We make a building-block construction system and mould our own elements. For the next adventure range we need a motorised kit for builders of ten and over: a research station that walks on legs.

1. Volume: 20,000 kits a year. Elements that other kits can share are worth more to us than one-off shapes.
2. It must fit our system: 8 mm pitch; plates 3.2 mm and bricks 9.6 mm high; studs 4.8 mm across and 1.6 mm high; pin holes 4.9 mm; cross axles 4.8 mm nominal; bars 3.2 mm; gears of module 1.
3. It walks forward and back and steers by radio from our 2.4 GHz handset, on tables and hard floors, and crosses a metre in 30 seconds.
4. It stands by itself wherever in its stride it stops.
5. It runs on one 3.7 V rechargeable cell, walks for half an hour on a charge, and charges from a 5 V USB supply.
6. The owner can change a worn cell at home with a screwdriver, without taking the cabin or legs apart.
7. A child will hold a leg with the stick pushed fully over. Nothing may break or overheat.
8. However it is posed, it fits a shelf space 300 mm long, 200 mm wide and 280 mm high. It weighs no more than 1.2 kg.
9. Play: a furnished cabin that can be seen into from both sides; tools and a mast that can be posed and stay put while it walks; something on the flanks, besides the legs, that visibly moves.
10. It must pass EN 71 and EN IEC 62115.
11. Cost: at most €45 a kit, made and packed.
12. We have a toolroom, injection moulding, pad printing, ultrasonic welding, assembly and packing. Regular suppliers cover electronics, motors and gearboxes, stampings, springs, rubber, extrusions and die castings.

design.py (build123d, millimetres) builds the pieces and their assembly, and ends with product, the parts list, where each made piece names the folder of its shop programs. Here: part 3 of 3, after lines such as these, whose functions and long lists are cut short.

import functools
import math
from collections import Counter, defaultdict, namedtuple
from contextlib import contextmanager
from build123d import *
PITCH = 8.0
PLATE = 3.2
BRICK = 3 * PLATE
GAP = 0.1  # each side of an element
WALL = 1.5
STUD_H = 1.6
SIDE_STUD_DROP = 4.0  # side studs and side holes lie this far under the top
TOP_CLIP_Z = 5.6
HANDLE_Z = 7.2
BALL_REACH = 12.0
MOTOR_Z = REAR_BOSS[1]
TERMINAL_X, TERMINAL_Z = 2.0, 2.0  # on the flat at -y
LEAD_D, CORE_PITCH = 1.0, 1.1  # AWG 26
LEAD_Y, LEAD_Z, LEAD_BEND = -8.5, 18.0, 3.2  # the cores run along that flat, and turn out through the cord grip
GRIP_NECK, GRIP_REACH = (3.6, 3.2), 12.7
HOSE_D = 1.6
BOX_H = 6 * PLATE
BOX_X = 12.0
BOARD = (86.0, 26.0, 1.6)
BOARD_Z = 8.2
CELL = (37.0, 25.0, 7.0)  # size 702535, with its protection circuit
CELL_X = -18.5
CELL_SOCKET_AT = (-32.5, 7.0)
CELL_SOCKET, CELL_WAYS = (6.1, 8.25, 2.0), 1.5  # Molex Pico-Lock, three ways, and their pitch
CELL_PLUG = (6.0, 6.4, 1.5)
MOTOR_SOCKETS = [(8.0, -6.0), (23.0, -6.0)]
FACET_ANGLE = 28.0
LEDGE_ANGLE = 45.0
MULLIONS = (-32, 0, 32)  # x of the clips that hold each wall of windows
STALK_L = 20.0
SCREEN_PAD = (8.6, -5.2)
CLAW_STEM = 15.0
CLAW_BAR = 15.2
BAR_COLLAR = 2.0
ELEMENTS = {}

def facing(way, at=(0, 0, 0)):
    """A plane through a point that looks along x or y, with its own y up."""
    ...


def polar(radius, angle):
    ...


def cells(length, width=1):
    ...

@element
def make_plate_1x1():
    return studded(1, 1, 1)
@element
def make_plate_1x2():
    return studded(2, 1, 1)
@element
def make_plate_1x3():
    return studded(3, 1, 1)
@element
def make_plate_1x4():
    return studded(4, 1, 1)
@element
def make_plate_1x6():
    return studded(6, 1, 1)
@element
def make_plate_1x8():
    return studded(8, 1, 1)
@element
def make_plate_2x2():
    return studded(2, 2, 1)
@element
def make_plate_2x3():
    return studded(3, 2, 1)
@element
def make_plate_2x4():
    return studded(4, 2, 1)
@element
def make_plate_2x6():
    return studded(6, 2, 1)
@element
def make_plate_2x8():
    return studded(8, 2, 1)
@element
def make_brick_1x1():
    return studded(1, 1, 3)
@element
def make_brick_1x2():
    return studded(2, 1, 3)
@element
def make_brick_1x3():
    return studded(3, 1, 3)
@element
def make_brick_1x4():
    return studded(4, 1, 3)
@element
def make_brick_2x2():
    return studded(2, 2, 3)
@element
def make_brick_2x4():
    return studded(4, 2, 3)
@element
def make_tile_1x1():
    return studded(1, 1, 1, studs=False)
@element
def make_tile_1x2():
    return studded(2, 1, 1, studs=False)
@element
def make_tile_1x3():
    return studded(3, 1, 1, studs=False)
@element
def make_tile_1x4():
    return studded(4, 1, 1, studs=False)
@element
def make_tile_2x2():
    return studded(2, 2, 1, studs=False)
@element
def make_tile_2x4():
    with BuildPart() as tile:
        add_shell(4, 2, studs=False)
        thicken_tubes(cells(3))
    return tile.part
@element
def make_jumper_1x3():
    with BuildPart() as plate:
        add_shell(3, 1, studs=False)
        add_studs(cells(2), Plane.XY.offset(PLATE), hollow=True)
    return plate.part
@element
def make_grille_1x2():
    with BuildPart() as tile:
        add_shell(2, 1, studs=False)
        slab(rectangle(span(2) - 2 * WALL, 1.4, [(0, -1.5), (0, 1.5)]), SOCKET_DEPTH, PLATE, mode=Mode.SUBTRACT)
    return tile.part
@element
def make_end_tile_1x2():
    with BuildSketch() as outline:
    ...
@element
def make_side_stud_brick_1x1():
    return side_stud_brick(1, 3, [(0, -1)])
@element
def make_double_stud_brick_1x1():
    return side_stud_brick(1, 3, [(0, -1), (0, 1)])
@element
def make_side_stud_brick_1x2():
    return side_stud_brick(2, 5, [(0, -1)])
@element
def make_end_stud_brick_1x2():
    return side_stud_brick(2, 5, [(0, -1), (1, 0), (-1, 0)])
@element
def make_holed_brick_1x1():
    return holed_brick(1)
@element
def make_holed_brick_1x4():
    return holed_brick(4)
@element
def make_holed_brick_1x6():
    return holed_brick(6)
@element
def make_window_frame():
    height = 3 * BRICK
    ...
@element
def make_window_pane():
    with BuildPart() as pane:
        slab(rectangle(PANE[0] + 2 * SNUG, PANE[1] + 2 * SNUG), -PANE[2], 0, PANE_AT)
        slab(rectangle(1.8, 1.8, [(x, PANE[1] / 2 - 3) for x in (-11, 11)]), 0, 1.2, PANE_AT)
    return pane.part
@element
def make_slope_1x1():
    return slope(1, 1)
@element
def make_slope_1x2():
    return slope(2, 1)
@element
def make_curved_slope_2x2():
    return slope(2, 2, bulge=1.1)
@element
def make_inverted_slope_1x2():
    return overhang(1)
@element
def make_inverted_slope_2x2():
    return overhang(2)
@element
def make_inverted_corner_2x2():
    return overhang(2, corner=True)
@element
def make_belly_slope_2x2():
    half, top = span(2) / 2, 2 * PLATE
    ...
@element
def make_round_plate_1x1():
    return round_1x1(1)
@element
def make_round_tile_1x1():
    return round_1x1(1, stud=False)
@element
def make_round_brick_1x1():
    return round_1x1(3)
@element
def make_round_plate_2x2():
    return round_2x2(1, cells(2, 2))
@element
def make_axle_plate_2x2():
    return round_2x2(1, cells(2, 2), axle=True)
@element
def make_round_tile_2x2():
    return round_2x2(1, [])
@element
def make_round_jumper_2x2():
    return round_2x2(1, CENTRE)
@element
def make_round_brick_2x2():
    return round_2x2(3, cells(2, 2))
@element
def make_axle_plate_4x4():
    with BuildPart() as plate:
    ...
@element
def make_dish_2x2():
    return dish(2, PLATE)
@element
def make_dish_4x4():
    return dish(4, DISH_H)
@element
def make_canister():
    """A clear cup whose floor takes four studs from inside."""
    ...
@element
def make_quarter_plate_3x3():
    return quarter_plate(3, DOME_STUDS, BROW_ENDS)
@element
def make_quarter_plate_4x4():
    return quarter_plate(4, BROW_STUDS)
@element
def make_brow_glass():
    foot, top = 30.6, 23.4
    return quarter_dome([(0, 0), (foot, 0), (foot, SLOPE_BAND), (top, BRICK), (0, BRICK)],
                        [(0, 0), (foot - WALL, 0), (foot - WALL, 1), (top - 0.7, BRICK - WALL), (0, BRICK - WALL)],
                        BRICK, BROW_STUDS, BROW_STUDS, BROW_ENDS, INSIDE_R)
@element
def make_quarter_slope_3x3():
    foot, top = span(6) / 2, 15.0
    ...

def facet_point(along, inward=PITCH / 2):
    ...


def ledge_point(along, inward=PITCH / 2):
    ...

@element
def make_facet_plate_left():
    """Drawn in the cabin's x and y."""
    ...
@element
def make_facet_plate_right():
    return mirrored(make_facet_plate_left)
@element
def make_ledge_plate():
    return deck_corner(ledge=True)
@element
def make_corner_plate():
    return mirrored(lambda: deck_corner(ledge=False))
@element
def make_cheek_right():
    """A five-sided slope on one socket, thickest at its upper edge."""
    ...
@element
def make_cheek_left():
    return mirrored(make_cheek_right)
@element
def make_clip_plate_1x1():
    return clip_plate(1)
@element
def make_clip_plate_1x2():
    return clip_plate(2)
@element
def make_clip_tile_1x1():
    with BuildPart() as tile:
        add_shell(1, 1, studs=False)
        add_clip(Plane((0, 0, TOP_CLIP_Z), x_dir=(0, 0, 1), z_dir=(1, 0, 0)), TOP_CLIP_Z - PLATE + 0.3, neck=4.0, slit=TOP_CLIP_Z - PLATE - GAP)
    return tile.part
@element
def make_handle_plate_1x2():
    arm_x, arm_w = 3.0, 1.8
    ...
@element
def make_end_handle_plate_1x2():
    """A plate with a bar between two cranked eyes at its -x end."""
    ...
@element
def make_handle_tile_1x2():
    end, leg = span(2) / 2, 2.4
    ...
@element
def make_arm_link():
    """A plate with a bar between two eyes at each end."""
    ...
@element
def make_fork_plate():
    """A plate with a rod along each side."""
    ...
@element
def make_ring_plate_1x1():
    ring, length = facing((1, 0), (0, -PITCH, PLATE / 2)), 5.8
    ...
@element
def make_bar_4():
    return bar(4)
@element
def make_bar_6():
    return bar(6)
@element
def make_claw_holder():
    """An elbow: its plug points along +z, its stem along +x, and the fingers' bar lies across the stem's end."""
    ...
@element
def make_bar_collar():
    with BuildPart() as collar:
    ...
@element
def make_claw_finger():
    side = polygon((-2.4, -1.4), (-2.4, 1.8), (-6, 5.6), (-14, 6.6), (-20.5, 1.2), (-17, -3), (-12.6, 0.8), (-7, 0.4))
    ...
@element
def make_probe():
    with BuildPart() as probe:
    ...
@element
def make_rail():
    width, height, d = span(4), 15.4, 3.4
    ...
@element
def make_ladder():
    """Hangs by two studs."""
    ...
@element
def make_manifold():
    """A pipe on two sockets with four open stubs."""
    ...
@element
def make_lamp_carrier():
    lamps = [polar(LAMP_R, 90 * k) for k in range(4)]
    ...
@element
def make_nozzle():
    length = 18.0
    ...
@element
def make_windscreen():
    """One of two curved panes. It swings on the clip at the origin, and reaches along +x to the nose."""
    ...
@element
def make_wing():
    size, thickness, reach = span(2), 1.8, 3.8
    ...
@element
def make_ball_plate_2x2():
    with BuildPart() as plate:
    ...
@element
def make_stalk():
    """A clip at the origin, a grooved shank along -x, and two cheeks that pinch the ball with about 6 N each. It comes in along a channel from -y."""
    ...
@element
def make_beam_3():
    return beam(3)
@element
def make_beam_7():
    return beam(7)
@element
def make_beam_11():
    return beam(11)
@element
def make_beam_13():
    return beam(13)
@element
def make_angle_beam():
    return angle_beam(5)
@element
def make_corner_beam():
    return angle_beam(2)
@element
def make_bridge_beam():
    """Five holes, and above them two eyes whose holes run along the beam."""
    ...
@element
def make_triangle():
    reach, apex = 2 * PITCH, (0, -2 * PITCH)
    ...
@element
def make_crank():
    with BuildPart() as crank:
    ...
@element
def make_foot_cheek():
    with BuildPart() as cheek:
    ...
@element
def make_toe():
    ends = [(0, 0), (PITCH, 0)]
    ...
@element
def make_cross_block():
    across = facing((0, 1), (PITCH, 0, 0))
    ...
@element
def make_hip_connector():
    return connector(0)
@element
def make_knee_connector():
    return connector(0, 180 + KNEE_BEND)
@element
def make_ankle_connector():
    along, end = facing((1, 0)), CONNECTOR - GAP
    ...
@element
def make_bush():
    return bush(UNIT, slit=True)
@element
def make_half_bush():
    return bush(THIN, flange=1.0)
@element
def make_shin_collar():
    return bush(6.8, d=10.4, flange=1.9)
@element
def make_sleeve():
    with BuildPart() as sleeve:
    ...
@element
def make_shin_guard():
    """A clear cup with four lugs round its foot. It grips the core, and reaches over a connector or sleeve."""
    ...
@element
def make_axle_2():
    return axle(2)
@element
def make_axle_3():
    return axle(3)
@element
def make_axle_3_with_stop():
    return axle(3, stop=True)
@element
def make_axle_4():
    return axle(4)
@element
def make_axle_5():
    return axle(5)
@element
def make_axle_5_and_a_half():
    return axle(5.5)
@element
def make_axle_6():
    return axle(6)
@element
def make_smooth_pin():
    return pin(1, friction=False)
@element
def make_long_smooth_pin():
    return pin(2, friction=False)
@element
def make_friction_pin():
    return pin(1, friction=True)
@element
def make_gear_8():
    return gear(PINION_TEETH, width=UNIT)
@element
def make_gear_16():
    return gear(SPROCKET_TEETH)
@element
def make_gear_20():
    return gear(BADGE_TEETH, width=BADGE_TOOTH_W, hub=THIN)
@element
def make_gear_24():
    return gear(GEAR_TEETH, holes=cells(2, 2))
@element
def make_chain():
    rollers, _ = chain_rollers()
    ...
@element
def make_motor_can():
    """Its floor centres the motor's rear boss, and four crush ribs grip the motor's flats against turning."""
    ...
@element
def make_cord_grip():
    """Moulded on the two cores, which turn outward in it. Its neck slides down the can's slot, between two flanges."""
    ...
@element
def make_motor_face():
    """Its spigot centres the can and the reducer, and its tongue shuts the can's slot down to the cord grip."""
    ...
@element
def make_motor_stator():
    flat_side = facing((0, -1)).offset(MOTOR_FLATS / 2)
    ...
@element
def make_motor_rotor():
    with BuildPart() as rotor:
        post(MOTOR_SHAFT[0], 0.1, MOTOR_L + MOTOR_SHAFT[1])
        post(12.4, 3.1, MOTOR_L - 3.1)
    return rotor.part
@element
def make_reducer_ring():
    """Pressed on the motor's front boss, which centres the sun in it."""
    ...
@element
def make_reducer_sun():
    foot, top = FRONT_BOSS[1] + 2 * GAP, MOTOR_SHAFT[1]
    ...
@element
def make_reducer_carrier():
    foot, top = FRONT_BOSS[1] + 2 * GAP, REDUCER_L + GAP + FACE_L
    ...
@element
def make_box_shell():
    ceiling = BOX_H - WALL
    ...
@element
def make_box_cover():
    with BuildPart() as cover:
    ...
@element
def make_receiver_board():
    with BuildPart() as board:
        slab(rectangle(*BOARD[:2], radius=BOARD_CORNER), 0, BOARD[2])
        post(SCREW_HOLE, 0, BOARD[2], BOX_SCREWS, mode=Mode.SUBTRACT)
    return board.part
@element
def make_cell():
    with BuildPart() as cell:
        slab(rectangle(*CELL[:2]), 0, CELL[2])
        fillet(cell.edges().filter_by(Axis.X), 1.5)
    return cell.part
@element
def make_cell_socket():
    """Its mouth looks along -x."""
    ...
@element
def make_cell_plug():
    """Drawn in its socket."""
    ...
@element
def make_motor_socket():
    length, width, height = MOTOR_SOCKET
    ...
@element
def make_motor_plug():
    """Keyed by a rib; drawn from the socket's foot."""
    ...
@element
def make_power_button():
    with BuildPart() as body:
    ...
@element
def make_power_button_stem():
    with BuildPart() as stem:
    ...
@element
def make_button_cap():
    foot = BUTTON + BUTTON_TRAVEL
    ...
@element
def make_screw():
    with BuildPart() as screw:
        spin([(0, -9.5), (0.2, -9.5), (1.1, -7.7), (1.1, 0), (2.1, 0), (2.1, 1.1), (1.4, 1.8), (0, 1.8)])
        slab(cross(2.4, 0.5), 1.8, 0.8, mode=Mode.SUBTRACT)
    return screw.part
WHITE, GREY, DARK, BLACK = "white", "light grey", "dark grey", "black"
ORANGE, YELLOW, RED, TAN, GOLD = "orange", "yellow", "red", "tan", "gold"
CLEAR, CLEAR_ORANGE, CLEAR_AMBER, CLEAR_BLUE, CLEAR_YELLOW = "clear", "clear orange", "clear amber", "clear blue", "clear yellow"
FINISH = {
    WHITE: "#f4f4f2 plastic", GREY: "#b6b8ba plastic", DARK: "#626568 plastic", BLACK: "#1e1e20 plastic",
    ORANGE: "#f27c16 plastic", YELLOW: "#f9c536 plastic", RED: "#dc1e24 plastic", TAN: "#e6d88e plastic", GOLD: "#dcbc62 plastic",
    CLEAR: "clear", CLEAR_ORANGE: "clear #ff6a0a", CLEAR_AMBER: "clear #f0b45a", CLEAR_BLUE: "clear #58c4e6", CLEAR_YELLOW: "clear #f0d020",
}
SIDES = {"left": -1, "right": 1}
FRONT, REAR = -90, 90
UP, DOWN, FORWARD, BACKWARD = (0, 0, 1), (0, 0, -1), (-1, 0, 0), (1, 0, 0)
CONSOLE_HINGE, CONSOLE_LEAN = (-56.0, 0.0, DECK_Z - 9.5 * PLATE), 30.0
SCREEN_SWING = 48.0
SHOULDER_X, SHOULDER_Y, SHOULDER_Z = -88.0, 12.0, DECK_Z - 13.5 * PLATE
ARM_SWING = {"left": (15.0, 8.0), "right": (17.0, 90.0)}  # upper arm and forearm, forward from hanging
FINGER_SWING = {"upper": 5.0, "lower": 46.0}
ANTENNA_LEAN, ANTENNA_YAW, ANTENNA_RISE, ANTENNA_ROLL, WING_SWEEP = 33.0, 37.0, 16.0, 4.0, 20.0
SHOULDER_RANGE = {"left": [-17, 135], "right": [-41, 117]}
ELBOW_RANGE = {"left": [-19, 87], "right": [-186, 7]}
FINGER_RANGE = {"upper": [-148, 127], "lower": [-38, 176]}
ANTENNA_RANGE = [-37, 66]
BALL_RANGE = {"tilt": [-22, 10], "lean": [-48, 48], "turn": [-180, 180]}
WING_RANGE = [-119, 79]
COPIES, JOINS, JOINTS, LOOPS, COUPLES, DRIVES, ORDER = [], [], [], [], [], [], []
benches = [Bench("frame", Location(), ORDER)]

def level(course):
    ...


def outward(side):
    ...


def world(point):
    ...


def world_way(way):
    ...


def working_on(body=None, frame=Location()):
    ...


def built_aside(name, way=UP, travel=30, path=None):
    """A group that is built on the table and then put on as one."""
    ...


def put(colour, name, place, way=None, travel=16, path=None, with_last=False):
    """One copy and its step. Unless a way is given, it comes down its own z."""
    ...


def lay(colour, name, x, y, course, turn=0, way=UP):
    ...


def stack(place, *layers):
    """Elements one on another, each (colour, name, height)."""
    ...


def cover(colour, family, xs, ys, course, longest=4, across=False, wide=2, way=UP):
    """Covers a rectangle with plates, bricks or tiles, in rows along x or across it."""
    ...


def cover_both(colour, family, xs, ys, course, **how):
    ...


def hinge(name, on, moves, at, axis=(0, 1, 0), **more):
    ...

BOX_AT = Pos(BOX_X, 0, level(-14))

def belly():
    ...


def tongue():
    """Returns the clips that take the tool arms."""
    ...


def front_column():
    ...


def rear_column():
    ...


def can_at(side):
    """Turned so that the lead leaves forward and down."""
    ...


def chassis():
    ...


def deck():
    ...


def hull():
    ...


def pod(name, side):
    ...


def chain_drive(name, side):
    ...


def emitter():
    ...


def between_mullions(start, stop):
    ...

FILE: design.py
def cabin_floor():
    for name, side in SIDES.items():
        lay(GREY, f"facet plate {name}", 0, 0, 10)
        lay(DARK, "plate 1x2", -52, side * 28, 10)
        lay(DARK, "plate 1x1", -48, side * 20, 10)
    for _, y in cells(1, 4):
        lay(DARK, "jumper 1x3", -64, y, 10)
    lay(DARK, "tile 1x4", -48, 0, 10, REAR)
    lay(DARK, "plate 1x2", -52, -36, 10)
    emitter()
    for xs in between_mullions(-44, 76):
        cover_both(DARK, "plate", xs, (24, 40), 10)
    for side in SIDES.values():
        lay(DARK, "plate 1x1", MULLIONS[0], side * 28, 10)
        for x in MULLIONS:
            lay(DARK, "clip tile 1x1", x, side * 36, 10, REAR)
    cover(DARK, "plate", (-44, 76), (-24, 24), 10)
    # the orange stripe, and the nose that it carries
    for y in (-8, 8):
        lay(ORANGE, "plate 2x6", -72, y, 11)
    cover(BLACK, "tile", (-96, -80), (-16, 16), 12, across=True, wide=1)
    for side in SIDES.values():
        ys = (side * 32, side * 40)
        for xs in between_mullions(-60, 76):
            cover(ORANGE, "plate", xs, ys, 11)
        for xs in between_mullions(-60, 68):
            cover(DARK, "tile", xs, ys, 12)
        lay(DARK, "plate 1x1", 72, side * 36, 12)

        def on_facet(colour, name, along, course):
            x, y = facet_point(along)
            lay(colour, name, x, -side * y, course, side * FACET_ANGLE, DOWN if course < 10 else UP)

        on_facet(YELLOW, "plate 1x2", PITCH, 11)
        on_facet(YELLOW, "plate 1x2", 3 * PITCH, 11)
        on_facet(GREY, "tile 1x4", 2 * PITCH, 12)
        on_facet(CLEAR, "round plate 1x1", 3.5 * PITCH, 9)
    cover(ORANGE, "plate", (68, 76), (-32, 32), 11, across=True)
    cover(DARK, "plate", (68, 76), (-32, 32), 12, across=True)


def furniture():
    """Seen only in part through the glazing."""
    for side in SIDES.values():
        lay(GREY, "brick 1x2", -76, side * 8, 12, REAR)
        lay(CLEAR_BLUE, "slope 1x2", -76, side * 8, 15, REAR)
        lay(DARK, "tile 2x2", -64, side * 8, 12)
        lay(ORANGE, "brick 1x2", -52, side * 8, 12, REAR)
        lay(ORANGE, "slope 1x2", -52, side * 8, 15, FRONT)
        for x in (-24, 8):
            lay(GREY, "plate 2x2", x + 4, side * 16, 11)
            lay(ORANGE, "tile 1x2", x, side * 16, 12, REAR)
            lay(ORANGE, "brick 1x2", x + 8, side * 16, 12, REAR)
            lay(ORANGE, "slope 1x2", x + 8, side * 16, 15, FRONT)
        lay(WHITE, "brick 2x4", 44, side * 16, 11)
        lay(DARK, "grille 1x2", 36, side * 20, 14)
        lay(CLEAR_BLUE, "slope 1x2", 36, side * 12, 14, outward(-side))
        for y in (12, 20):
            stack(Pos(56, side * y, level(14)), (GREY, "round plate 1x1", PLATE), (CLEAR_AMBER, "round tile 1x1", PLATE))
    cover(GREY, "tile", (-44, 68), (-8, 8), 11, longest=2)


def glazing(name, side):
    """Four windows of clear bricks between dark mullions, built sideways from a brick of the rear wall, and the windscreen on their handle.

    The wall is pressed down as one, so that the bar under each mullion snaps into its clip in the floor.
    """
    for x in (-56, *MULLIONS):
        stack(Pos(x, side * 28, level(11)), (DARK, "brick 1x1", BRICK), (DARK, "brick 1x1", BRICK), (DARK, "plate 1x1", PLATE))
    stack(Pos(72, side * 36, level(13)), (DARK, "round brick 1x1", BRICK), (DARK, "round plate 1x1", PLATE), (DARK, "round plate 1x1", PLATE))
    root = Plane((68 + GAP, side * 36, level(15.5)), x_dir=UP, z_dir=FORWARD)
    window = [(CLEAR, "brick 1x2", BRICK)] * 3
    with built_aside(f"{name} windows"):
        lay(DARK, "side stud brick 1x2", 72, side * 24, 13, FRONT)
        put(DARK, "plate 2x2", root.location * Pos(0, -side * PITCH / 2))
        stack(root.offset(PLATE), *(window + [(DARK, "end handle plate 1x2", PLATE)]) * len(MULLIONS), *window)
    with built_aside(f"{name} windscreen", path=[(-2, 0, 0), (0, 0, 24)]):
        put(DARK, "handle tile 1x2", root.offset(16 * PITCH))
        x, y = polar(1, 180 + side * SCREEN_SWING)
        pane = Plane(root.offset(16 * PITCH + HANDLE_Z).origin, x_dir=(x, y, 0), z_dir=(0, 0, side))
        put(CLEAR, "windscreen", pane, (x, y, 0))
        for z in (-PITCH / 2, PITCH / 2):
            put(CLEAR, "round tile 1x1", pane.location * facing((0, -1), (*SCREEN_PAD, z)).location)


def roof_side(side):
    def at(colour, name, x, y, course, turn=0):
        lay(colour, name, x, side * y, course, turn)

    at(WHITE, "end tile 1x2", -52, 36, 20)
    at(WHITE, "tile 1x2", -20, 36, 20)
    for x in (-32, 72):
        at(WHITE, "tile 1x1", x, 36, 20)
    for x in (-40, -8):
        at(DARK, "clip tile 1x1", x, 36, 20)
    at(WHITE, "slope 1x1", 0, 36, 20, FRONT)
    put(GREY, "bar 6", Pos(-27, side * 36, level(20) + TOP_CLIP_Z))
    # the rack of pipes
    face = side * (40 - GAP)
    for x in (8, 16, 56, 64):
        at(GREY, "side stud brick 1x1", x, 36, 20, outward(side))
        at(GREY, "round plate 1x1" if x in (16, 56) else "tile 1x1", x, 36, 23)
    for x in (28, 44):
        at(DARK, "grille 1x2", x, 36, 20)
    for x in (8, 64):
        put(GREY, "round plate 1x1", facing((0, side), (x, face, level(23) - SIDE_STUD_DROP)))
    put(GREY, "manifold", facing((0, side), (36, face, level(23) - SIDE_STUD_DROP)))
    # the eaves
    for x in (-60, -44, -28, -12, 4, 20, 60):
        at(WHITE, "slope 1x2", x, 28, 24, outward(side))
    at(WHITE, "slope 1x1", 32, 28, 24, outward(side))
    for x in (40, 48):
        at(GREY, "round plate 1x1", x, 28, 24)
    for x in (8, 24):
        at(GREY, "clip tile 1x1", x, 20, 25)
    at(WHITE, "tile 1x1", 16, 20, 25)
    put(GREY, "bar 4", Pos(10, side * 20, level(25) + TOP_CLIP_Z))


def roof():
    """Returns the handle that takes the antenna."""
    with built_aside("roof"):
        cover_both(DARK, "plate", (-68, 76), (24, 40), 18)
        cover(DARK, "plate", (-68, 76), (-24, 24), 18, across=True, longest=6)
        cover_both(WHITE, "plate", (-60, 76), (32, 40), 19)
        cover(WHITE, "plate", (-68, 76), (-32, 32), 19)
        lay(DARK, "plate 2x4", -68, 0, 17, REAR, DOWN)
        for course in (20, 21):
            cover_both(DARK, "plate", (-60, 68), (24, 32), course)
            for x in (-68, -4, 60):
                cover(DARK, "plate", (x, x + PITCH), (-24, 24), course, across=True, longest=6)
        for side in SIDES.values():
            lay(WHITE, "slope 1x1", -64, side * 28, 20, FRONT)
            stack(Location((-68, 0, level(18)), (0, 0, 135 - 45 * side)), (DARK, "quarter plate 4x4", PLATE), (CLEAR, "brow glass", BRICK),
                  (ORANGE, "quarter plate 3x3", PLATE), (WHITE, "quarter slope 3x3", 2 * PLATE))
        for y in (-24, -8, 8, 24):
            lay(WHITE, "slope 1x2", 72, y, 20, REAR)
        cover(ORANGE, "plate", (-68, 68), (-32, 32), 22, across=True)
        cover(DARK, "plate", (-68, 68), (-32, 32), 23)
        for y in (-16, 0, 16):
            lay(WHITE, "slope 1x2", -64, y, 24, FRONT)
        for xs in ((-60, -12), (4, 68)):
            cover(GREY, "plate", xs, (-24, 24), 24, across=True)
        cover_both(GREY, "plate", (-12, 4), (8, 24), 24, across=True)
        lay(GREY, "tile 1x2", -8, 0, 24, REAR)  # the stalk folds down into this recess
        handle = lay(DARK, "handle tile 1x2", 0, 0, 24, REAR)
        cover(WHITE, "tile", (-60, -12), (-16, 16), 25, longest=2)
        cover(GREY, "tile", (4, 36), (-16, 16), 25, longest=2)
        cover_both(GREY, "tile", (-12, 4), (8, 16), 25)
        for x in (44, 60):
            for _, y in cells(1, 4):
                lay(DARK, "grille 1x2", x, y, 25)
        for xs in ((-60, 4), (28, 68)):
            cover_both(WHITE, "tile", xs, (16, 24), 25, longest=3)
        for side in SIDES.values():
            roof_side(side)
    return handle


def rails():
    """On the left; the emitter has their place on the right."""
    lay(GREY, "round plate 1x1", *ledge_point(2.5 * PITCH), 1)
    stack(Location((*ledge_point(PITCH), level(1)), (0, 0, -LEDGE_ANGLE)), (WHITE, "plate 1x2", PLATE), (WHITE, "rail", PLATE))
    lay(WHITE, "rail", -28, -60, 2)
    lay(GREY, "tile 1x1", -8, -60, 2)
    cover(GREY, "tile", (-36, -4), (56, 64), 2, longest=2)
    for side in SIDES.values():  # the walkways
        for x in (-28, -12):
            for y in (36, 44, 52):
                lay(GREY, "grille 1x2", x, side * y, 1)


def console():
    level_run, level_rise = polar(1, CONSOLE_LEAN)
    with working_on(frame=Location(CONSOLE_HINGE, (0, -CONSOLE_LEAN, 0))), built_aside("console", (-level_run, 0, level_rise), 40):
        def at(colour, name, y, height, turn=FRONT, way=UP):
            return put(colour, name, Location((-PITCH, y, height - PLATE / 2), (0, 0, turn)), way)

        frame = at(GREY, "window frame", 0, PLATE)
        JOINS.append([at(WHITE, "window pane", 0, PLATE, way=FORWARD), frame, "press"])
        at(GREY, "clip plate 1x2", 0, 0, REAR, DOWN)
        at(GREY, "plate 1x4", 0, PLATE + 3 * BRICK)
        for side in SIDES.values():
            at(GREY, "plate 1x1", side * 12, 0, way=DOWN)
            at(GREY, "slope 1x2", side * 8, 2 * PLATE + 3 * BRICK)


# ---------------------------------------------------------------- what is posed by hand

def swung(at, angle):
    """y runs down a limb that has swung forward by the angle, z out of its front."""
    return Plane(at, x_dir=(0, 1, 0), z_dir=(-math.cos(math.radians(angle)), 0, math.sin(math.radians(angle)))).location


def claw(forearm):
    """On the left forearm: the probe, and two fingers on their holder."""
    put(GREY, "plate 1x3", Location((0, 16, -1.5 * PLATE), (0, 0, 90)), DOWN)
    stack(Location((0, 24, -PLATE / 2), (0, 0, 90)), (DARK, "plate 1x1", PLATE), (BLACK, "plate 1x1", PLATE), (BLACK, "clip tile 1x1", PLATE))
    put(CLEAR_YELLOW, "probe", Location((0, 21, 1.5 * PLATE + TOP_CLIP_Z), (0, 0, 90)))
    put(WHITE, "ring plate 1x1", Location((0, PITCH, PLATE / 2), (0, 0, FRONT)))
    holder_at = Plane((-PITCH, 17.5, PLATE), x_dir=UP, z_dir=(0, -1, 0))
    holder = put(WHITE, "claw holder", holder_at, (0, 1, 0))
    pivot = Vector(world(holder_at.from_local_coords((CLAW_STEM, 0, 0))))
    for (name, angle), side in zip(FINGER_SWING.items(), (-1, 1)):
        body, at, (x, z) = f"{name} finger", pivot + Vector(0, side * 3.6, 0), polar(1, angle)
        with working_on(body, benches[-1].frame.inverse()):
            finger = put(BLACK, "claw finger", Plane(at, x_dir=(x, 0, z), z_dir=(0, side, 0)), travel=10)
        with working_on(frame=benches[-1].frame.inverse()):
            put(WHITE, "bar collar", facing((0, side), pivot + Vector(0, side * (CLAW_BAR / 2 - BAR_COLLAR), 0)))
        hinge(body, forearm, body, at, range=FINGER_RANGE[name], holds_by=[finger, holder])


def sampler():
    """On the right forearm: a fork with a clear jar under it."""
    put(GREY, "fork plate", Location((0, 16, PLATE / 2), (0, 0, -90)))
    put(GREY, "tile 1x1", Pos(0, 24, 1.5 * PLATE))
    put(BLACK, "plate 1x1", Pos(0, 16, -PLATE / 2), DOWN)
    put(GREY, "plate 1x2", Location((0, 12, -1.5 * PLATE), (0, 0, 90)), DOWN)
    put(GREY, "round plate 1x1", Pos(0, PITCH, -2.5 * PLATE), DOWN)
    for depth in (0.5, 1.5):
        put(CLEAR, "round plate 1x1", Pos(0, 24, -depth * PLATE), DOWN)
    put(BLACK, "plate 1x2", Location((0, 20, -2.5 * PLATE), (0, 0, 90)), DOWN)


def tool_arm(name, side, clip):
    upper, fore = f"{name} upper arm", f"{name} forearm"
    shoulder = (SHOULDER_X, side * SHOULDER_Y, SHOULDER_Z)
    elbow = tuple((swung(shoulder, ARM_SWING[name][0]) * Pos(0, 3 * PITCH)).position)
    with working_on(upper), built_aside(upper, FORWARD), working_on(frame=swung(shoulder, ARM_SWING[name][0])):
        link = put(GREY, "arm link", Location((0, 12, -PLATE / 2), (0, 0, 90)))
        put(DARK, "tile 1x2", Location((0, 12, PLATE / 2), (0, 0, 90)))
    with working_on(fore, swung(elbow, ARM_SWING[name][1])):
        elbow_clip = put(BLACK, "clip plate 1x1", Pos(0, PITCH, -PLATE / 2), (0, 1, 0))
        claw(fore) if side < 0 else sampler()
    hinge(f"{name} shoulder", "frame", upper, shoulder, range=SHOULDER_RANGE[name], holds_by=[clip, link])
    hinge(f"{name} elbow", upper, fore, elbow, range=ELBOW_RANGE[name], holds_by=[elbow_clip, link])


def antenna(handle):
    foot, (x, z) = (0, 0, level(24) + HANDLE_Z), polar(1, 90 + ANTENNA_LEAN)
    ball = Vector(foot) + Vector(x, 0, z) * STALK_L
    with working_on("antenna stalk"):
        stalk = put(GREY, "stalk", Plane(foot, x_dir=(-x, 0, -z), z_dir=(0, 1, 0)), (x, 0, z))
    hinge("antenna tilt", "frame", "antenna stalk", foot, range=ANTENNA_RANGE, holds_by=[stalk, handle])
    run, rise = polar(1, ANTENNA_RISE)
    head = Plane(ball, x_dir=(*polar(1, ANTENNA_YAW - 90), 0), z_dir=(*polar(run, 180 + ANTENNA_YAW), rise))
    head = Plane(head.location * Rot(0, 0, -ANTENNA_ROLL))
    with built_aside("antenna head", (z, 0, -x)), working_on("antenna head", head.location * Pos(0, BALL_REACH, -PLATE / 2)):
        plate = put(DARK, "ball plate 2x2", Location())
        handles = {name: put(GREY, "handle plate 1x2", Location((-side * 4, 0, PLATE), (0, 0, -side * 90))) for name, side in SIDES.items()}
        stack(Pos(0, 0, 2 * PLATE), (GREY, "round plate 2x2", PLATE), (GREY, "round brick 2x2", BRICK), (GREY, "round plate 2x2", PLATE),
              (GREY, "round jumper 2x2", PLATE), (CLEAR_BLUE, "dish 2x2", PLATE))
        put(GREY, "round brick 2x2", Pos(0, 0, -BRICK), DOWN)
        put(GREY, "round plate 2x2", Pos(0, 0, -BRICK - PLATE), DOWN)
        put(GREY, "dish 2x2", Pos(0, 0, -BRICK - 2 * PLATE), DOWN)
        for name, side in SIDES.items():
            out, ahead = polar(1, WING_SWEEP)
            pivot, reach = (-side * 1.5 * PITCH, 0, 1.5 * PLATE), (-side * out, 0, ahead)
            with working_on(f"{name} wing"):
                wing = put(WHITE, "wing", Plane(pivot, x_dir=(0, -side, 0), z_dir=(side * ahead, 0, out)), reach)
            hinge(f"{name} wing", "antenna head", f"{name} wing", world(pivot), world_way((0, side, 0)), range=WING_RANGE, holds_by=[wing, handles[name]])
    JOINTS.insert(-2, {"name": "antenna", "type": "ball", "on": "antenna stalk", "moves": "antenna head", "at": list(ball), "axis": list(head.y_dir),
                       "range": BALL_RANGE, "holds_by": [stalk, plate]})


def build():
    belly()
    clips = tongue()
    front_column()
    rear_column()
    chassis()
    deck()
    rails()
    hull()
    for name, side in SIDES.items():
        pod(name, side)
        chain_drive(name, side)
    cabin_floor()
    furniture()
    for y in (-8, 8):  # rear window
        stack(Location((72, y, level(13)), (0, 0, REAR)), (CLEAR, "brick 1x2", BRICK), (DARK, "plate 1x2", PLATE), (DARK, "plate 1x2", PLATE))
    for name, side in SIDES.items():
        glazing(name, side)
    antenna(roof())
    console()
    for name, side in SIDES.items():
        tool_arm(name, side, clips[name])


# ================================================================ what holds the elements together

# The console, the chin and the windscreens are clipped on bars at a building angle, and the claw's holder is plugged into its ring at one;
# a hand can turn them against their friction, the holder as a wrist
MATES = {"stud": {"socket": "press"}, "axle": {"cross": "press"}, "pin": {"hole": "snap"}, "land": {"hole": "press"}, "bar": {"clip": "snap", "bore": "press"}}

def placed_ports():
    for copy in COPIES:
        frame = Plane(copy.place)
        for kind, start, axis, length in ELEMENTS[copy.element]().ports:
            a, b = frame.from_local_coords(start), frame.from_local_coords(start + axis * length)
            yield kind, copy, tuple(a), tuple(b)


def engaged(a, b, c, d):
    """Two ports lie on one line and overlap."""
    length = math.dist(a, b)
    along = [sum((p - s) * (e - s) for p, s, e in zip(point, a, b)) / length for point in (c, d)]
    in_line = all(math.dist(a, point) ** 2 - t * t < 0.01 for point, t in zip((c, d), along))
    return in_line and min(max(along), length) - max(min(along), 0) > 1


def element_joins():
    """Every stud in a socket, axle in a cross hole, pin in a hole and bar in a clip, within one body."""
    ports, sockets, found = defaultdict(list), defaultdict(list), {}
    for kind, copy, a, b in placed_ports():
        (sockets[tuple(round(v + 0.03) for v in a)] if kind == "socket" else ports[kind]).append((copy, a, b))
    for kind, mates in MATES.items():
        for copy, a, b in ports[kind]:
            for mate, join in mates.items():
                for other, c, d in sockets[tuple(round(v + 0.03) for v in a)] if mate == "socket" else ports[mate]:
                    if other.body == copy.body and other.name != copy.name and engaged(a, b, c, d):
                        found[copy.name, other.name] = join
    return [[*pair, join] for pair, join in found.items()]


def copies_of(piece):
    return [copy.place * ELEMENTS[copy.element]().shape for copy in COPIES if copy.piece == piece]


MOTOR = "DC motor size 130 with a 4 mm shaft and a suppression capacitor, 3.7 V 1.2 W, 12000 rpm, 3.8 mN m and 1.5 A stalled"
BOUGHT = {
    "chain": {"bought": "acetal link chain, 24 links for module 1 wheels", "material": "acetal (POM)", "finish": FINISH[BLACK], "grams": 2},
    "motor stator": {"bought": MOTOR, "material": "steel DC01", "finish": "zinc steel", "grams": 12},
    "motor rotor": {"bought": MOTOR, "material": "steel C45", "finish": "copper", "grams": 5},
    "reducer ring": {"bought": "planetary reducer 20 mm, two stages, 36:1", "material": "PA6", "finish": FINISH[BLACK], "grams": 1.2},
    "reducer sun": {"bought": "planetary reducer 20 mm, two stages, 36:1", "material": "acetal (POM)", "finish": FINISH[WHITE], "grams": 0.1},
    "reducer carrier": {"bought": "planetary reducer 20 mm, two stages, 36:1", "material": "acetal (POM)", "finish": FINISH[ORANGE], "grams": 1.7},
    "cell": {"bought": "lithium polymer cell 702535, 3.7 V 500 mAh 15C, with 5 A protection circuit and thermistor", "finish": "aluminium", "grams": 13},
    "cell socket": {"bought": "Molex Pico-Lock 504050-0391 socket, 3 ways, 3 A", "material": "PA6", "finish": FINISH[BLACK], "grams": 0.1},
    "cell plug": {"bought": "Molex Pico-Lock 504051-0301 keyed plug, 3 ways, 3 A", "material": "PA6", "finish": FINISH[BLACK], "grams": 0.1},
    "motor socket": {"bought": "JST XH socket, 2 ways, 3 A", "material": "PA6", "finish": FINISH[WHITE], "grams": 0.2},
    "motor plug": {"bought": "keyed plug with moulded grip for JST XH, 2 ways, 3 A", "material": "PA6", "finish": FINISH[DARK], "grams": 2},
    "power button": {"bought": "self-locking push switch 7 x 7, 30 V 0.1 A", "material": "PA6", "finish": FINISH[BLACK], "grams": 0.4},
    "power button stem": {"bought": "self-locking push switch 7 x 7, 30 V 0.1 A", "material": "acetal (POM)", "finish": FINISH[WHITE], "grams": 0.1},
    "button cap": {"bought": "round cap 9 x 8 for a switch's 2 x 3 stem", "material": "ABS", "finish": FINISH[DARK], "grams": 0.4},
    "cord grip": {"bought": "rubber cord grip, moulded on the motor's lead", "material": "rubber", "finish": "black rubber", "grams": 0.1},
    "screw": {"bought": "TAPPING 2.2x9.5"},
}


def piece_entry(copy):
    if copy.element in BOUGHT:
        return BOUGHT[copy.element]
    folder = copy.element.replace(" ", "_")
    if copy.element == "receiver board":
        return {"folder": folder, "material": "FR4"}
    if copy.colour.startswith(CLEAR):
        return {"folder": "clear_" + folder, "material": "PC", "finish": FINISH[copy.colour]}
    runs = copy.element.endswith(("pin", "bush")) or copy.element.startswith(("gear", "axle")) and "plate" not in copy.element
    entry = {"folder": folder, "material": "acetal (POM)" if runs else "ABS", "finish": FINISH[copy.colour]}
    # a pin is a slotted tube with a wall under 1 mm, whose legs spring as its lips pass a hole
    return {**entry, "flexible": True} if copy.element.endswith("pin") else entry


def lead(*points, d=LEAD_D, colour="black"):
    return {"d": d, "finish": f"{colour} rubber", "through": [["frame", list(point), list(Vector(way).normalized())] for point, way in points]}


def cell_lead(way, colour):
    """From the cell's protection circuit round the board's front edge to its way in the plug."""
    y, upper, lower = CELL_SOCKET_AT[1] + way * CELL_WAYS, BOX_H - WALL - CELL[2] / 2, BOARD_Z - CELL_SOCKET[2] / 2
    bend, turn = (upper - lower) / 2, 1.2 - BOARD[0] / 2
    run = [((CELL_X - CELL[0] / 2, upper), FORWARD), ((turn, upper), FORWARD), ((turn - bend, lower + bend), DOWN), ((turn, lower), BACKWARD),
           ((CELL_SOCKET_AT[0] - CELL_PLUG[0] + 2.5, lower), BACKWARD)]
    return lead(*[((BOX_AT * Pos(x, y, z)).position, heading) for (x, z), heading in run], colour=colour)


def motor_leads(side, socket):
    """Two cores side by side: from the motor's terminals along its flat, out through the cord grip, down beside the battery box, past the lower cross beams and in a loop to its plug."""
    can = Plane(can_at(side))
    along, out, across = can.z_dir, -can.y_dir, can.x_dir
    terminals, turn_in, turn_out, mouth = (can.from_local_coords((0, y, z)) for y, z in (
        (LEAD_Y, MOTOR_Z + TERMINAL_Z), (LEAD_Y, LEAD_Z - LEAD_BEND), (LEAD_Y - LEAD_BEND, LEAD_Z), (-GRIP_REACH, LEAD_Z)))
    x, y, sag = BOX_X + socket[0], socket[1], 43 - side
    if side < 0:
        past_beams = [((-15, -22, 61.8), FORWARD), ((-25, -23, 52.5), DOWN), ((-15, -21, sag), (1, 0.3, 0))]
    else:
        past_beams = [((-1.5, 21, 51), DOWN), ((6, 17, sag), (1, -0.7, 0))]
    run = [(turn_in, along), (turn_out, out), (mouth, out), (mouth + Vector(0, 0, -6), (1, 0, -1)), ((-2, side * 21, 69), DOWN),
           *past_beams, ((x - 8, y, sag), BACKWARD), ((x, y, sag + 8), UP), ((x, y, level(-16)), UP)]
    middle, before = [(terminals, along, across * TERMINAL_X)], along
    for point, way in run:
        way = Vector(way).normalized()
        across, before = across - (before + way) * (across.dot(way) / (1 + before.dot(way))), way  # the pair turns without twisting
        middle.append((Vector(point), way, across * (CORE_PITCH / 2)))
    return [lead(*[(point + offset * hand, way) for point, way, offset in middle]) for hand in (1, -1)]


if __name__ == "__main__":
    build()
    assembly = Compound(children=[
        *copies_of("Black plate 1x1"),  # Black plate 1x1
        *copies_of("Dark grey plate 1x1"),  # Dark grey plate 1x1
        *copies_of("Light grey plate 1x1"),  # Light grey plate 1x1
        *copies_of("Black plate 1x2"),  # Black plate 1x2
        *copies_of("Dark grey plate 1x2"),  # Dark grey plate 1x2
        *copies_of("Light grey plate 1x2"),  # Light grey plate 1x2
        *copies_of("Orange plate 1x2"),  # Orange plate 1x2
        *copies_of("White plate 1x2"),  # White plate 1x2
        *copies_of("Yellow plate 1x2"),  # Yellow plate 1x2
        *copies_of("Dark grey plate 1x3"),  # Dark grey plate 1x3
        *copies_of("Light grey plate 1x3"),  # Light grey plate 1x3
        *copies_of("Orange plate 1x3"),  # Orange plate 1x3
        *copies_of("White plate 1x3"),  # White plate 1x3
        *copies_of("Black plate 1x4"),  # Black plate 1x4
        *copies_of("Dark grey plate 1x4"),  # Dark grey plate 1x4
        *copies_of("Light grey plate 1x4"),  # Light grey plate 1x4
        *copies_of("Orange plate 1x4"),  # Orange plate 1x4
        *copies_of("White plate 1x4"),  # White plate 1x4
        *copies_of("Black plate 1x6"),  # Black plate 1x6
        *copies_of("Dark grey plate 1x6"),  # Dark grey plate 1x6
        *copies_of("Dark grey plate 1x8"),  # Dark grey plate 1x8
        *copies_of("Dark grey plate 2x2"),  # Dark grey plate 2x2
        *copies_of("Light grey plate 2x2"),  # Light grey plate 2x2
        *copies_of("Orange plate 2x2"),  # Orange plate 2x2
        *copies_of("White plate 2x2"),  # White plate 2x2
        *copies_of("Dark grey plate 2x3"),  # Dark grey plate 2x3
        *copies_of("Light grey plate 2x3"),  # Light grey plate 2x3
        *copies_of("Orange plate 2x3"),  # Orange plate 2x3
        *copies_of("Black plate 2x4"),  # Black plate 2x4
        *copies_of("Dark grey plate 2x4"),  # Dark grey plate 2x4
        *copies_of("Light grey plate 2x4"),  # Light grey plate 2x4
        *copies_of("Orange plate 2x4"),  # Orange plate 2x4
        *copies_of("White plate 2x4"),  # White plate 2x4
        *copies_of("Dark grey plate 2x6"),  # Dark grey plate 2x6
        *copies_of("Orange plate 2x6"),  # Orange plate 2x6
        *copies_of("Dark grey plate 2x8"),  # Dark grey plate 2x8
        *copies_of("Dark grey brick 1x1"),  # Dark grey brick 1x1
        *copies_of("Light grey brick 1x1"),  # Light grey brick 1x1
        *copies_of("Clear brick 1x2"),  # Clear brick 1x2
        *copies_of("Dark grey brick 1x2"),  # Dark grey brick 1x2
        *copies_of("Light grey brick 1x2"),  # Light grey brick 1x2
        *copies_of("Orange brick 1x2"),  # Orange brick 1x2
        *copies_of("White brick 1x2"),  # White brick 1x2
        *copies_of("Light grey brick 1x3"),  # Light grey brick 1x3
        *copies_of("Black brick 1x4"),  # Black brick 1x4
        *copies_of("Dark grey brick 1x4"),  # Dark grey brick 1x4
        *copies_of("Light grey brick 1x4"),  # Light grey brick 1x4
        *copies_of("Black brick 2x2"),  # Black brick 2x2
        *copies_of("Dark grey brick 2x2"),  # Dark grey brick 2x2
        *copies_of("Black brick 2x4"),  # Black brick 2x4
        *copies_of("White brick 2x4"),  # White brick 2x4
        *copies_of("Light grey tile 1x1"),  # Light grey tile 1x1
        *copies_of("White tile 1x1"),  # White tile 1x1
        *copies_of("Dark grey tile 1x2"),  # Dark grey tile 1x2
        *copies_of("Light grey tile 1x2"),  # Light grey tile 1x2
        *copies_of("Orange tile 1x2"),  # Orange tile 1x2
        *copies_of("White tile 1x2"),  # White tile 1x2
        *copies_of("Dark grey tile 1x3"),  # Dark grey tile 1x3
        *copies_of("Light grey tile 1x3"),  # Light grey tile 1x3
        *copies_of("White tile 1x3"),  # White tile 1x3
        *copies_of("Black tile 1x4"),  # Black tile 1x4
        *copies_of("Dark grey tile 1x4"),  # Dark grey tile 1x4
        *copies_of("Light grey tile 1x4"),  # Light grey tile 1x4
        *copies_of("Dark grey tile 2x2"),  # Dark grey tile 2x2
        *copies_of("Light grey tile 2x2"),  # Light grey tile 2x2
        *copies_of("White tile 2x2"),  # White tile 2x2
        *copies_of("Clear tile 2x4"),  # Clear tile 2x4
        *copies_of("Dark grey jumper 1x3"),  # Dark grey jumper 1x3
        *copies_of("Dark grey grille 1x2"),  # Dark grey grille 1x2
        *copies_of("Light grey grille 1x2"),  # Light grey grille 1x2
        *copies_of("White end tile 1x2"),  # White end tile 1x2
        *copies_of("Black side stud brick 1x1"),  # Black side stud brick 1x1
        *copies_of("Light grey side stud brick 1x1"),  # Light grey side stud brick 1x1
        *copies_of("White side stud brick 1x1"),  # White side stud brick 1x1
        *copies_of("White double stud brick 1x1"),  # White double stud brick 1x1
        *copies_of("Dark grey side stud brick 1x2"),  # Dark grey side stud brick 1x2
        *copies_of("Light grey side stud brick 1x2"),  # Light grey side stud brick 1x2
        *copies_of("Dark grey end stud brick 1x2"),  # Dark grey end stud brick 1x2
        *copies_of("Light grey holed brick 1x1"),  # Light grey holed brick 1x1
        *copies_of("Black holed brick 1x4"),  # Black holed brick 1x4
        *copies_of("Black holed brick 1x6"),  # Black holed brick 1x6
        *copies_of("Light grey window frame"),  # Light grey window frame
        *copies_of("White window pane"),  # White window pane
        *copies_of("Clear slope 1x1"),  # Clear slope 1x1
        *copies_of("White slope 1x1"),  # White slope 1x1
        *copies_of("Clear blue slope 1x2"),  # Clear blue slope 1x2
        *copies_of("Light grey slope 1x2"),  # Light grey slope 1x2
        *copies_of("Orange slope 1x2"),  # Orange slope 1x2
        *copies_of("White slope 1x2"),  # White slope 1x2
        *copies_of("Dark grey curved slope 2x2"),  # Dark grey curved slope 2x2
        *copies_of("White curved slope 2x2"),  # White curved slope 2x2
        *copies_of("Light grey inverted slope 1x2"),  # Light grey inverted slope 1x2
        *copies_of("Black inverted slope 2x2"),  # Black inverted slope 2x2
        *copies_of("Light grey inverted slope 2x2"),  # Light grey inverted slope 2x2
        *copies_of("Light grey inverted corner 2x2"),  # Light grey inverted corner 2x2
        *copies_of("Light grey belly slope 2x2"),  # Light grey belly slope 2x2
        *copies_of("Clear round plate 1x1"),  # Clear round plate 1x1
        *copies_of("Dark grey round plate 1x1"),  # Dark grey round plate 1x1
        *copies_of("Light grey round plate 1x1"),  # Light grey round plate 1x1
        *copies_of("Red round plate 1x1"),  # Red round plate 1x1
        *copies_of("White round plate 1x1"),  # White round plate 1x1
        *copies_of("Clear amber round tile 1x1"),  # Clear amber round tile 1x1
        *copies_of("Clear round tile 1x1"),  # Clear round tile 1x1
        *copies_of("Light grey round tile 1x1"),  # Light grey round tile 1x1
        *copies_of("White round tile 1x1"),  # White round tile 1x1
        *copies_of("Dark grey round brick 1x1"),  # Dark grey round brick 1x1
        *copies_of("White round brick 1x1"),  # White round brick 1x1
        *copies_of("Dark grey round plate 2x2"),  # Dark grey round plate 2x2
        *copies_of("Gold round plate 2x2"),  # Gold round plate 2x2
        *copies_of("Light grey round plate 2x2"),  # Light grey round plate 2x2
        *copies_of("Clear orange axle plate 2x2"),  # Clear orange axle plate 2x2
        *copies_of("Black round tile 2x2"),  # Black round tile 2x2
        *copies_of("Dark grey round tile 2x2"),  # Dark grey round tile 2x2
        *copies_of("White round tile 2x2"),  # White round tile 2x2
        *copies_of("Light grey round jumper 2x2"),  # Light grey round jumper 2x2
        *copies_of("Gold round brick 2x2"),  # Gold round brick 2x2
        *copies_of("Light grey round brick 2x2"),  # Light grey round brick 2x2
        *copies_of("Clear orange axle plate 4x4"),  # Clear orange axle plate 4x4
        *copies_of("Clear blue dish 2x2"),  # Clear blue dish 2x2
        *copies_of("Light grey dish 2x2"),  # Light grey dish 2x2
        *copies_of("White dish 4x4"),  # White dish 4x4
        *copies_of("Clear amber canister"),  # Clear amber canister
        *copies_of("Orange quarter plate 3x3"),  # Orange quarter plate 3x3
        *copies_of("Dark grey quarter plate 4x4"),  # Dark grey quarter plate 4x4
        *copies_of("Clear brow glass"),  # Clear brow glass
        *copies_of("White quarter slope 3x3"),  # White quarter slope 3x3
        *copies_of("Light grey facet plate left"),  # Light grey facet plate left
        *copies_of("Light grey facet plate right"),  # Light grey facet plate right
        *copies_of("Dark grey ledge plate"),  # Dark grey ledge plate
        *copies_of("Dark grey corner plate"),  # Dark grey corner plate
        *copies_of("White cheek right"),  # White cheek right
        *copies_of("White cheek left"),  # White cheek left
        *copies_of("Black clip plate 1x1"),  # Black clip plate 1x1
        *copies_of("Light grey clip plate 1x2"),  # Light grey clip plate 1x2
        *copies_of("Black clip tile 1x1"),  # Black clip tile 1x1
        *copies_of("Dark grey clip tile 1x1"),  # Dark grey clip tile 1x1
        *copies_of("Light grey clip tile 1x1"),  # Light grey clip tile 1x1
        *copies_of("Black handle plate 1x2"),  # Black handle plate 1x2
        *copies_of("Dark grey handle plate 1x2"),  # Dark grey handle plate 1x2
        *copies_of("Light grey handle plate 1x2"),  # Light grey handle plate 1x2
        *copies_of("Dark grey end handle plate 1x2"),  # Dark grey end handle plate 1x2
        *copies_of("Dark grey handle tile 1x2"),  # Dark grey handle tile 1x2
        *copies_of("Light grey arm link"),  # Light grey arm link
        *copies_of("Light grey fork plate"),  # Light grey fork plate
        *copies_of("White ring plate 1x1"),  # White ring plate 1x1
        *copies_of("Light grey bar 4"),  # Light grey bar 4
        *copies_of("Light grey bar 6"),  # Light grey bar 6
        *copies_of("White claw holder"),  # White claw holder
        *copies_of("White bar collar"),  # White bar collar
        *copies_of("Black claw finger"),  # Black claw finger
        *copies_of("Clear yellow probe"),  # Clear yellow probe
        *copies_of("White rail"),  # White rail
        *copies_of("Light grey ladder"),  # Light grey ladder
        *copies_of("Light grey manifold"),  # Light grey manifold
        *copies_of("Light grey lamp carrier"),  # Light grey lamp carrier
        *copies_of("Light grey nozzle"),  # Light grey nozzle
        *copies_of("Clear windscreen"),  # Clear windscreen
        *copies_of("White wing"),  # White wing
        *copies_of("Dark grey ball plate 2x2"),  # Dark grey ball plate 2x2
        *copies_of("Light grey stalk"),  # Light grey stalk
        *copies_of("Light grey beam 3"),  # Light grey beam 3
        *copies_of("Dark grey beam 7"),  # Dark grey beam 7
        *copies_of("Light grey beam 7"),  # Light grey beam 7
        *copies_of("Black beam 11"),  # Black beam 11
        *copies_of("Dark grey beam 11"),  # Dark grey beam 11
        *copies_of("Dark grey beam 13"),  # Dark grey beam 13
        *copies_of("Light grey beam 13"),  # Light grey beam 13
        *copies_of("Black angle beam"),  # Black angle beam
        *copies_of("Black corner beam"),  # Black corner beam
        *copies_of("Black bridge beam"),  # Black bridge beam
        *copies_of("Light grey triangle"),  # Light grey triangle
        *copies_of("Black crank"),  # Black crank
        *copies_of("Dark grey foot cheek"),  # Dark grey foot cheek
        *copies_of("Black toe"),  # Black toe
        *copies_of("Black cross block"),  # Black cross block
        *copies_of("Dark grey cross block"),  # Dark grey cross block
        *copies_of("Light grey hip connector"),  # Light grey hip connector
        *copies_of("Light grey knee connector"),  # Light grey knee connector
        *copies_of("Light grey ankle connector"),  # Light grey ankle connector
        *copies_of("Black bush"),  # Black bush
        *copies_of("Light grey bush"),  # Light grey bush
        *copies_of("White bush"),  # White bush
        *copies_of("Light grey half bush"),  # Light grey half bush
        *copies_of("Light grey shin collar"),  # Light grey shin collar
        *copies_of("Black sleeve"),  # Black sleeve
        *copies_of("Clear amber sleeve"),  # Clear amber sleeve
        *copies_of("Clear orange sleeve"),  # Clear orange sleeve
        *copies_of("Light grey sleeve"),  # Light grey sleeve
        *copies_of("Clear shin guard"),  # Clear shin guard
        *copies_of("Red axle 2"),  # Red axle 2
        *copies_of("Light grey axle 3"),  # Light grey axle 3
        *copies_of("Tan axle 3"),  # Tan axle 3
        *copies_of("Dark grey axle 3 with stop"),  # Dark grey axle 3 with stop
        *copies_of("Dark grey axle 4"),  # Dark grey axle 4
        *copies_of("Light grey axle 4"),  # Light grey axle 4
        *copies_of("Dark grey axle 5"),  # Dark grey axle 5
        *copies_of("Light grey axle 5"),  # Light grey axle 5
        *copies_of("Light grey axle 5 and a half"),  # Light grey axle 5 and a half
        *copies_of("Light grey axle 6"),  # Light grey axle 6
        *copies_of("Tan smooth pin"),  # Tan smooth pin
        *copies_of("Tan long smooth pin"),  # Tan long smooth pin
        *copies_of("Black friction pin"),  # Black friction pin
        *copies_of("Dark grey gear 8"),  # Dark grey gear 8
        *copies_of("Dark grey gear 16"),  # Dark grey gear 16
        *copies_of("Tan gear 20"),  # Tan gear 20
        *copies_of("Light grey gear 24"),  # Light grey gear 24
        *copies_of("Chain"),  # Chain
        *copies_of("Light grey motor can"),  # Light grey motor can
        *copies_of("Cord grip"),  # Cord grip
        *copies_of("Dark grey motor face"),  # Dark grey motor face
        *copies_of("Motor stator"),  # Motor stator
        *copies_of("Motor rotor"),  # Motor rotor
        *copies_of("Reducer ring"),  # Reducer ring
        *copies_of("Reducer sun"),  # Reducer sun
        *copies_of("Reducer carrier"),  # Reducer carrier
        *copies_of("Dark grey box shell"),  # Dark grey box shell
        *copies_of("Dark grey box cover"),  # Dark grey box cover
        *copies_of("Receiver board"),  # Receiver board
        *copies_of("Cell"),  # Cell
        *copies_of("Cell socket"),  # Cell socket
        *copies_of("Cell plug"),  # Cell plug
        *copies_of("Motor socket"),  # Motor socket
        *copies_of("Motor plug"),  # Motor plug
        *copies_of("Power button"),  # Power button
        *copies_of("Power button stem"),  # Power button stem
        *copies_of("Button cap"),  # Button cap
        *copies_of("Screw"),  # Screw
    ])

    bodies = defaultdict(list)
    for copy in COPIES:
        bodies[copy.body].append(copy.name)

    product = {
        "name": "Building-block walking research station",
        "yearly": 20000,
        "pieces": {copy.piece: piece_entry(copy) for copy in COPIES},
        "bodies": bodies,
        "joins": JOINS + element_joins(),
        "joints": JOINTS,
        "loops": LOOPS,
        "couples": COUPLES,
        "drives": DRIVES,
        "balances": True,
        # Motor rail: the cell's 3.7 V, 3 A, by its red and black leads and J2, through the 4 A fuse F1 and switch Q1. The power button SW1 sets Q1,
        # and so stops the drives. Walking takes 0.9 A, and both motors at their cap 1.6 A, about a fifth of what the cell may give.
        # Logic rail: 3.0 V, 30 mA, from U3 for the receiver U1; U3 is fed from the motor rail, or from USB while that is live.
        # Charging rail: USB 5 V, 0.25 A, through U2, which reads the cell's thermistor by the white lead and charges only from 3 to 44 C, for six hours
        # at most. U1 shows it on the red lamp. Q1 is off while USB is live, so nothing loads the charge.
        # U1 sets two bridges of 4 A MOSFETs: Q10 to Q13 drive the left motor through J3 and its two leads, Q20 to Q23 the right motor through J4 and its
        # leads. It reads each motor's current at a shunt (0.45 A walking, 0.66 A rated, 1.17 A stalled), caps it at 0.8 A at once, and stops a side that stays there for a
        # second until the stick is let go. The handset is a product of its own, and left out
        "cables": [
            *[cell_lead(way, colour) for way, colour in ((1, "red"), (0, "white"), (-1, "black"))],
            *motor_leads(-1, MOTOR_SOCKETS[0]),
            *motor_leads(1, MOTOR_SOCKETS[1]),
            # the emitter's hose, an ornament that carries nothing, from a socket to a hollow stud
            lead(((-64, 60, level(8) + STUD_H), DOWN), ((-63, 51, 123), (0.1, -1, -0.1)), ((-56, 38, level(7) - SIDE_STUD_DROP), (0.1, -1, 0)),
                 ((-56, 32, level(7) - SIDE_STUD_DROP), (0, -1, 0)), d=HOSE_D),
        ],
        "order": ORDER,
        "show": [
            {"move": {"antenna tilt": 45, "antenna.turn": 60, "left wing": 30, "right wing": 30, "left shoulder": 45, "left elbow": 30, "right shoulder": 35, "right elbow": -30,
                      "upper finger": -15, "lower finger": 15}, "seconds": 1.5},
            {"move": {"power button": 1.5}, "seconds": 0.3},
            {"move": {"left drive": 720, "right drive": 720}, "seconds": 3, "steady": True},
            {"move": {"left drive": 1080, "right drive": 360}, "seconds": 1.5, "steady": True},
        ],
        "spec": {"grams": 1000, "volts": 3.7, "run_hours": 0.5},
    }
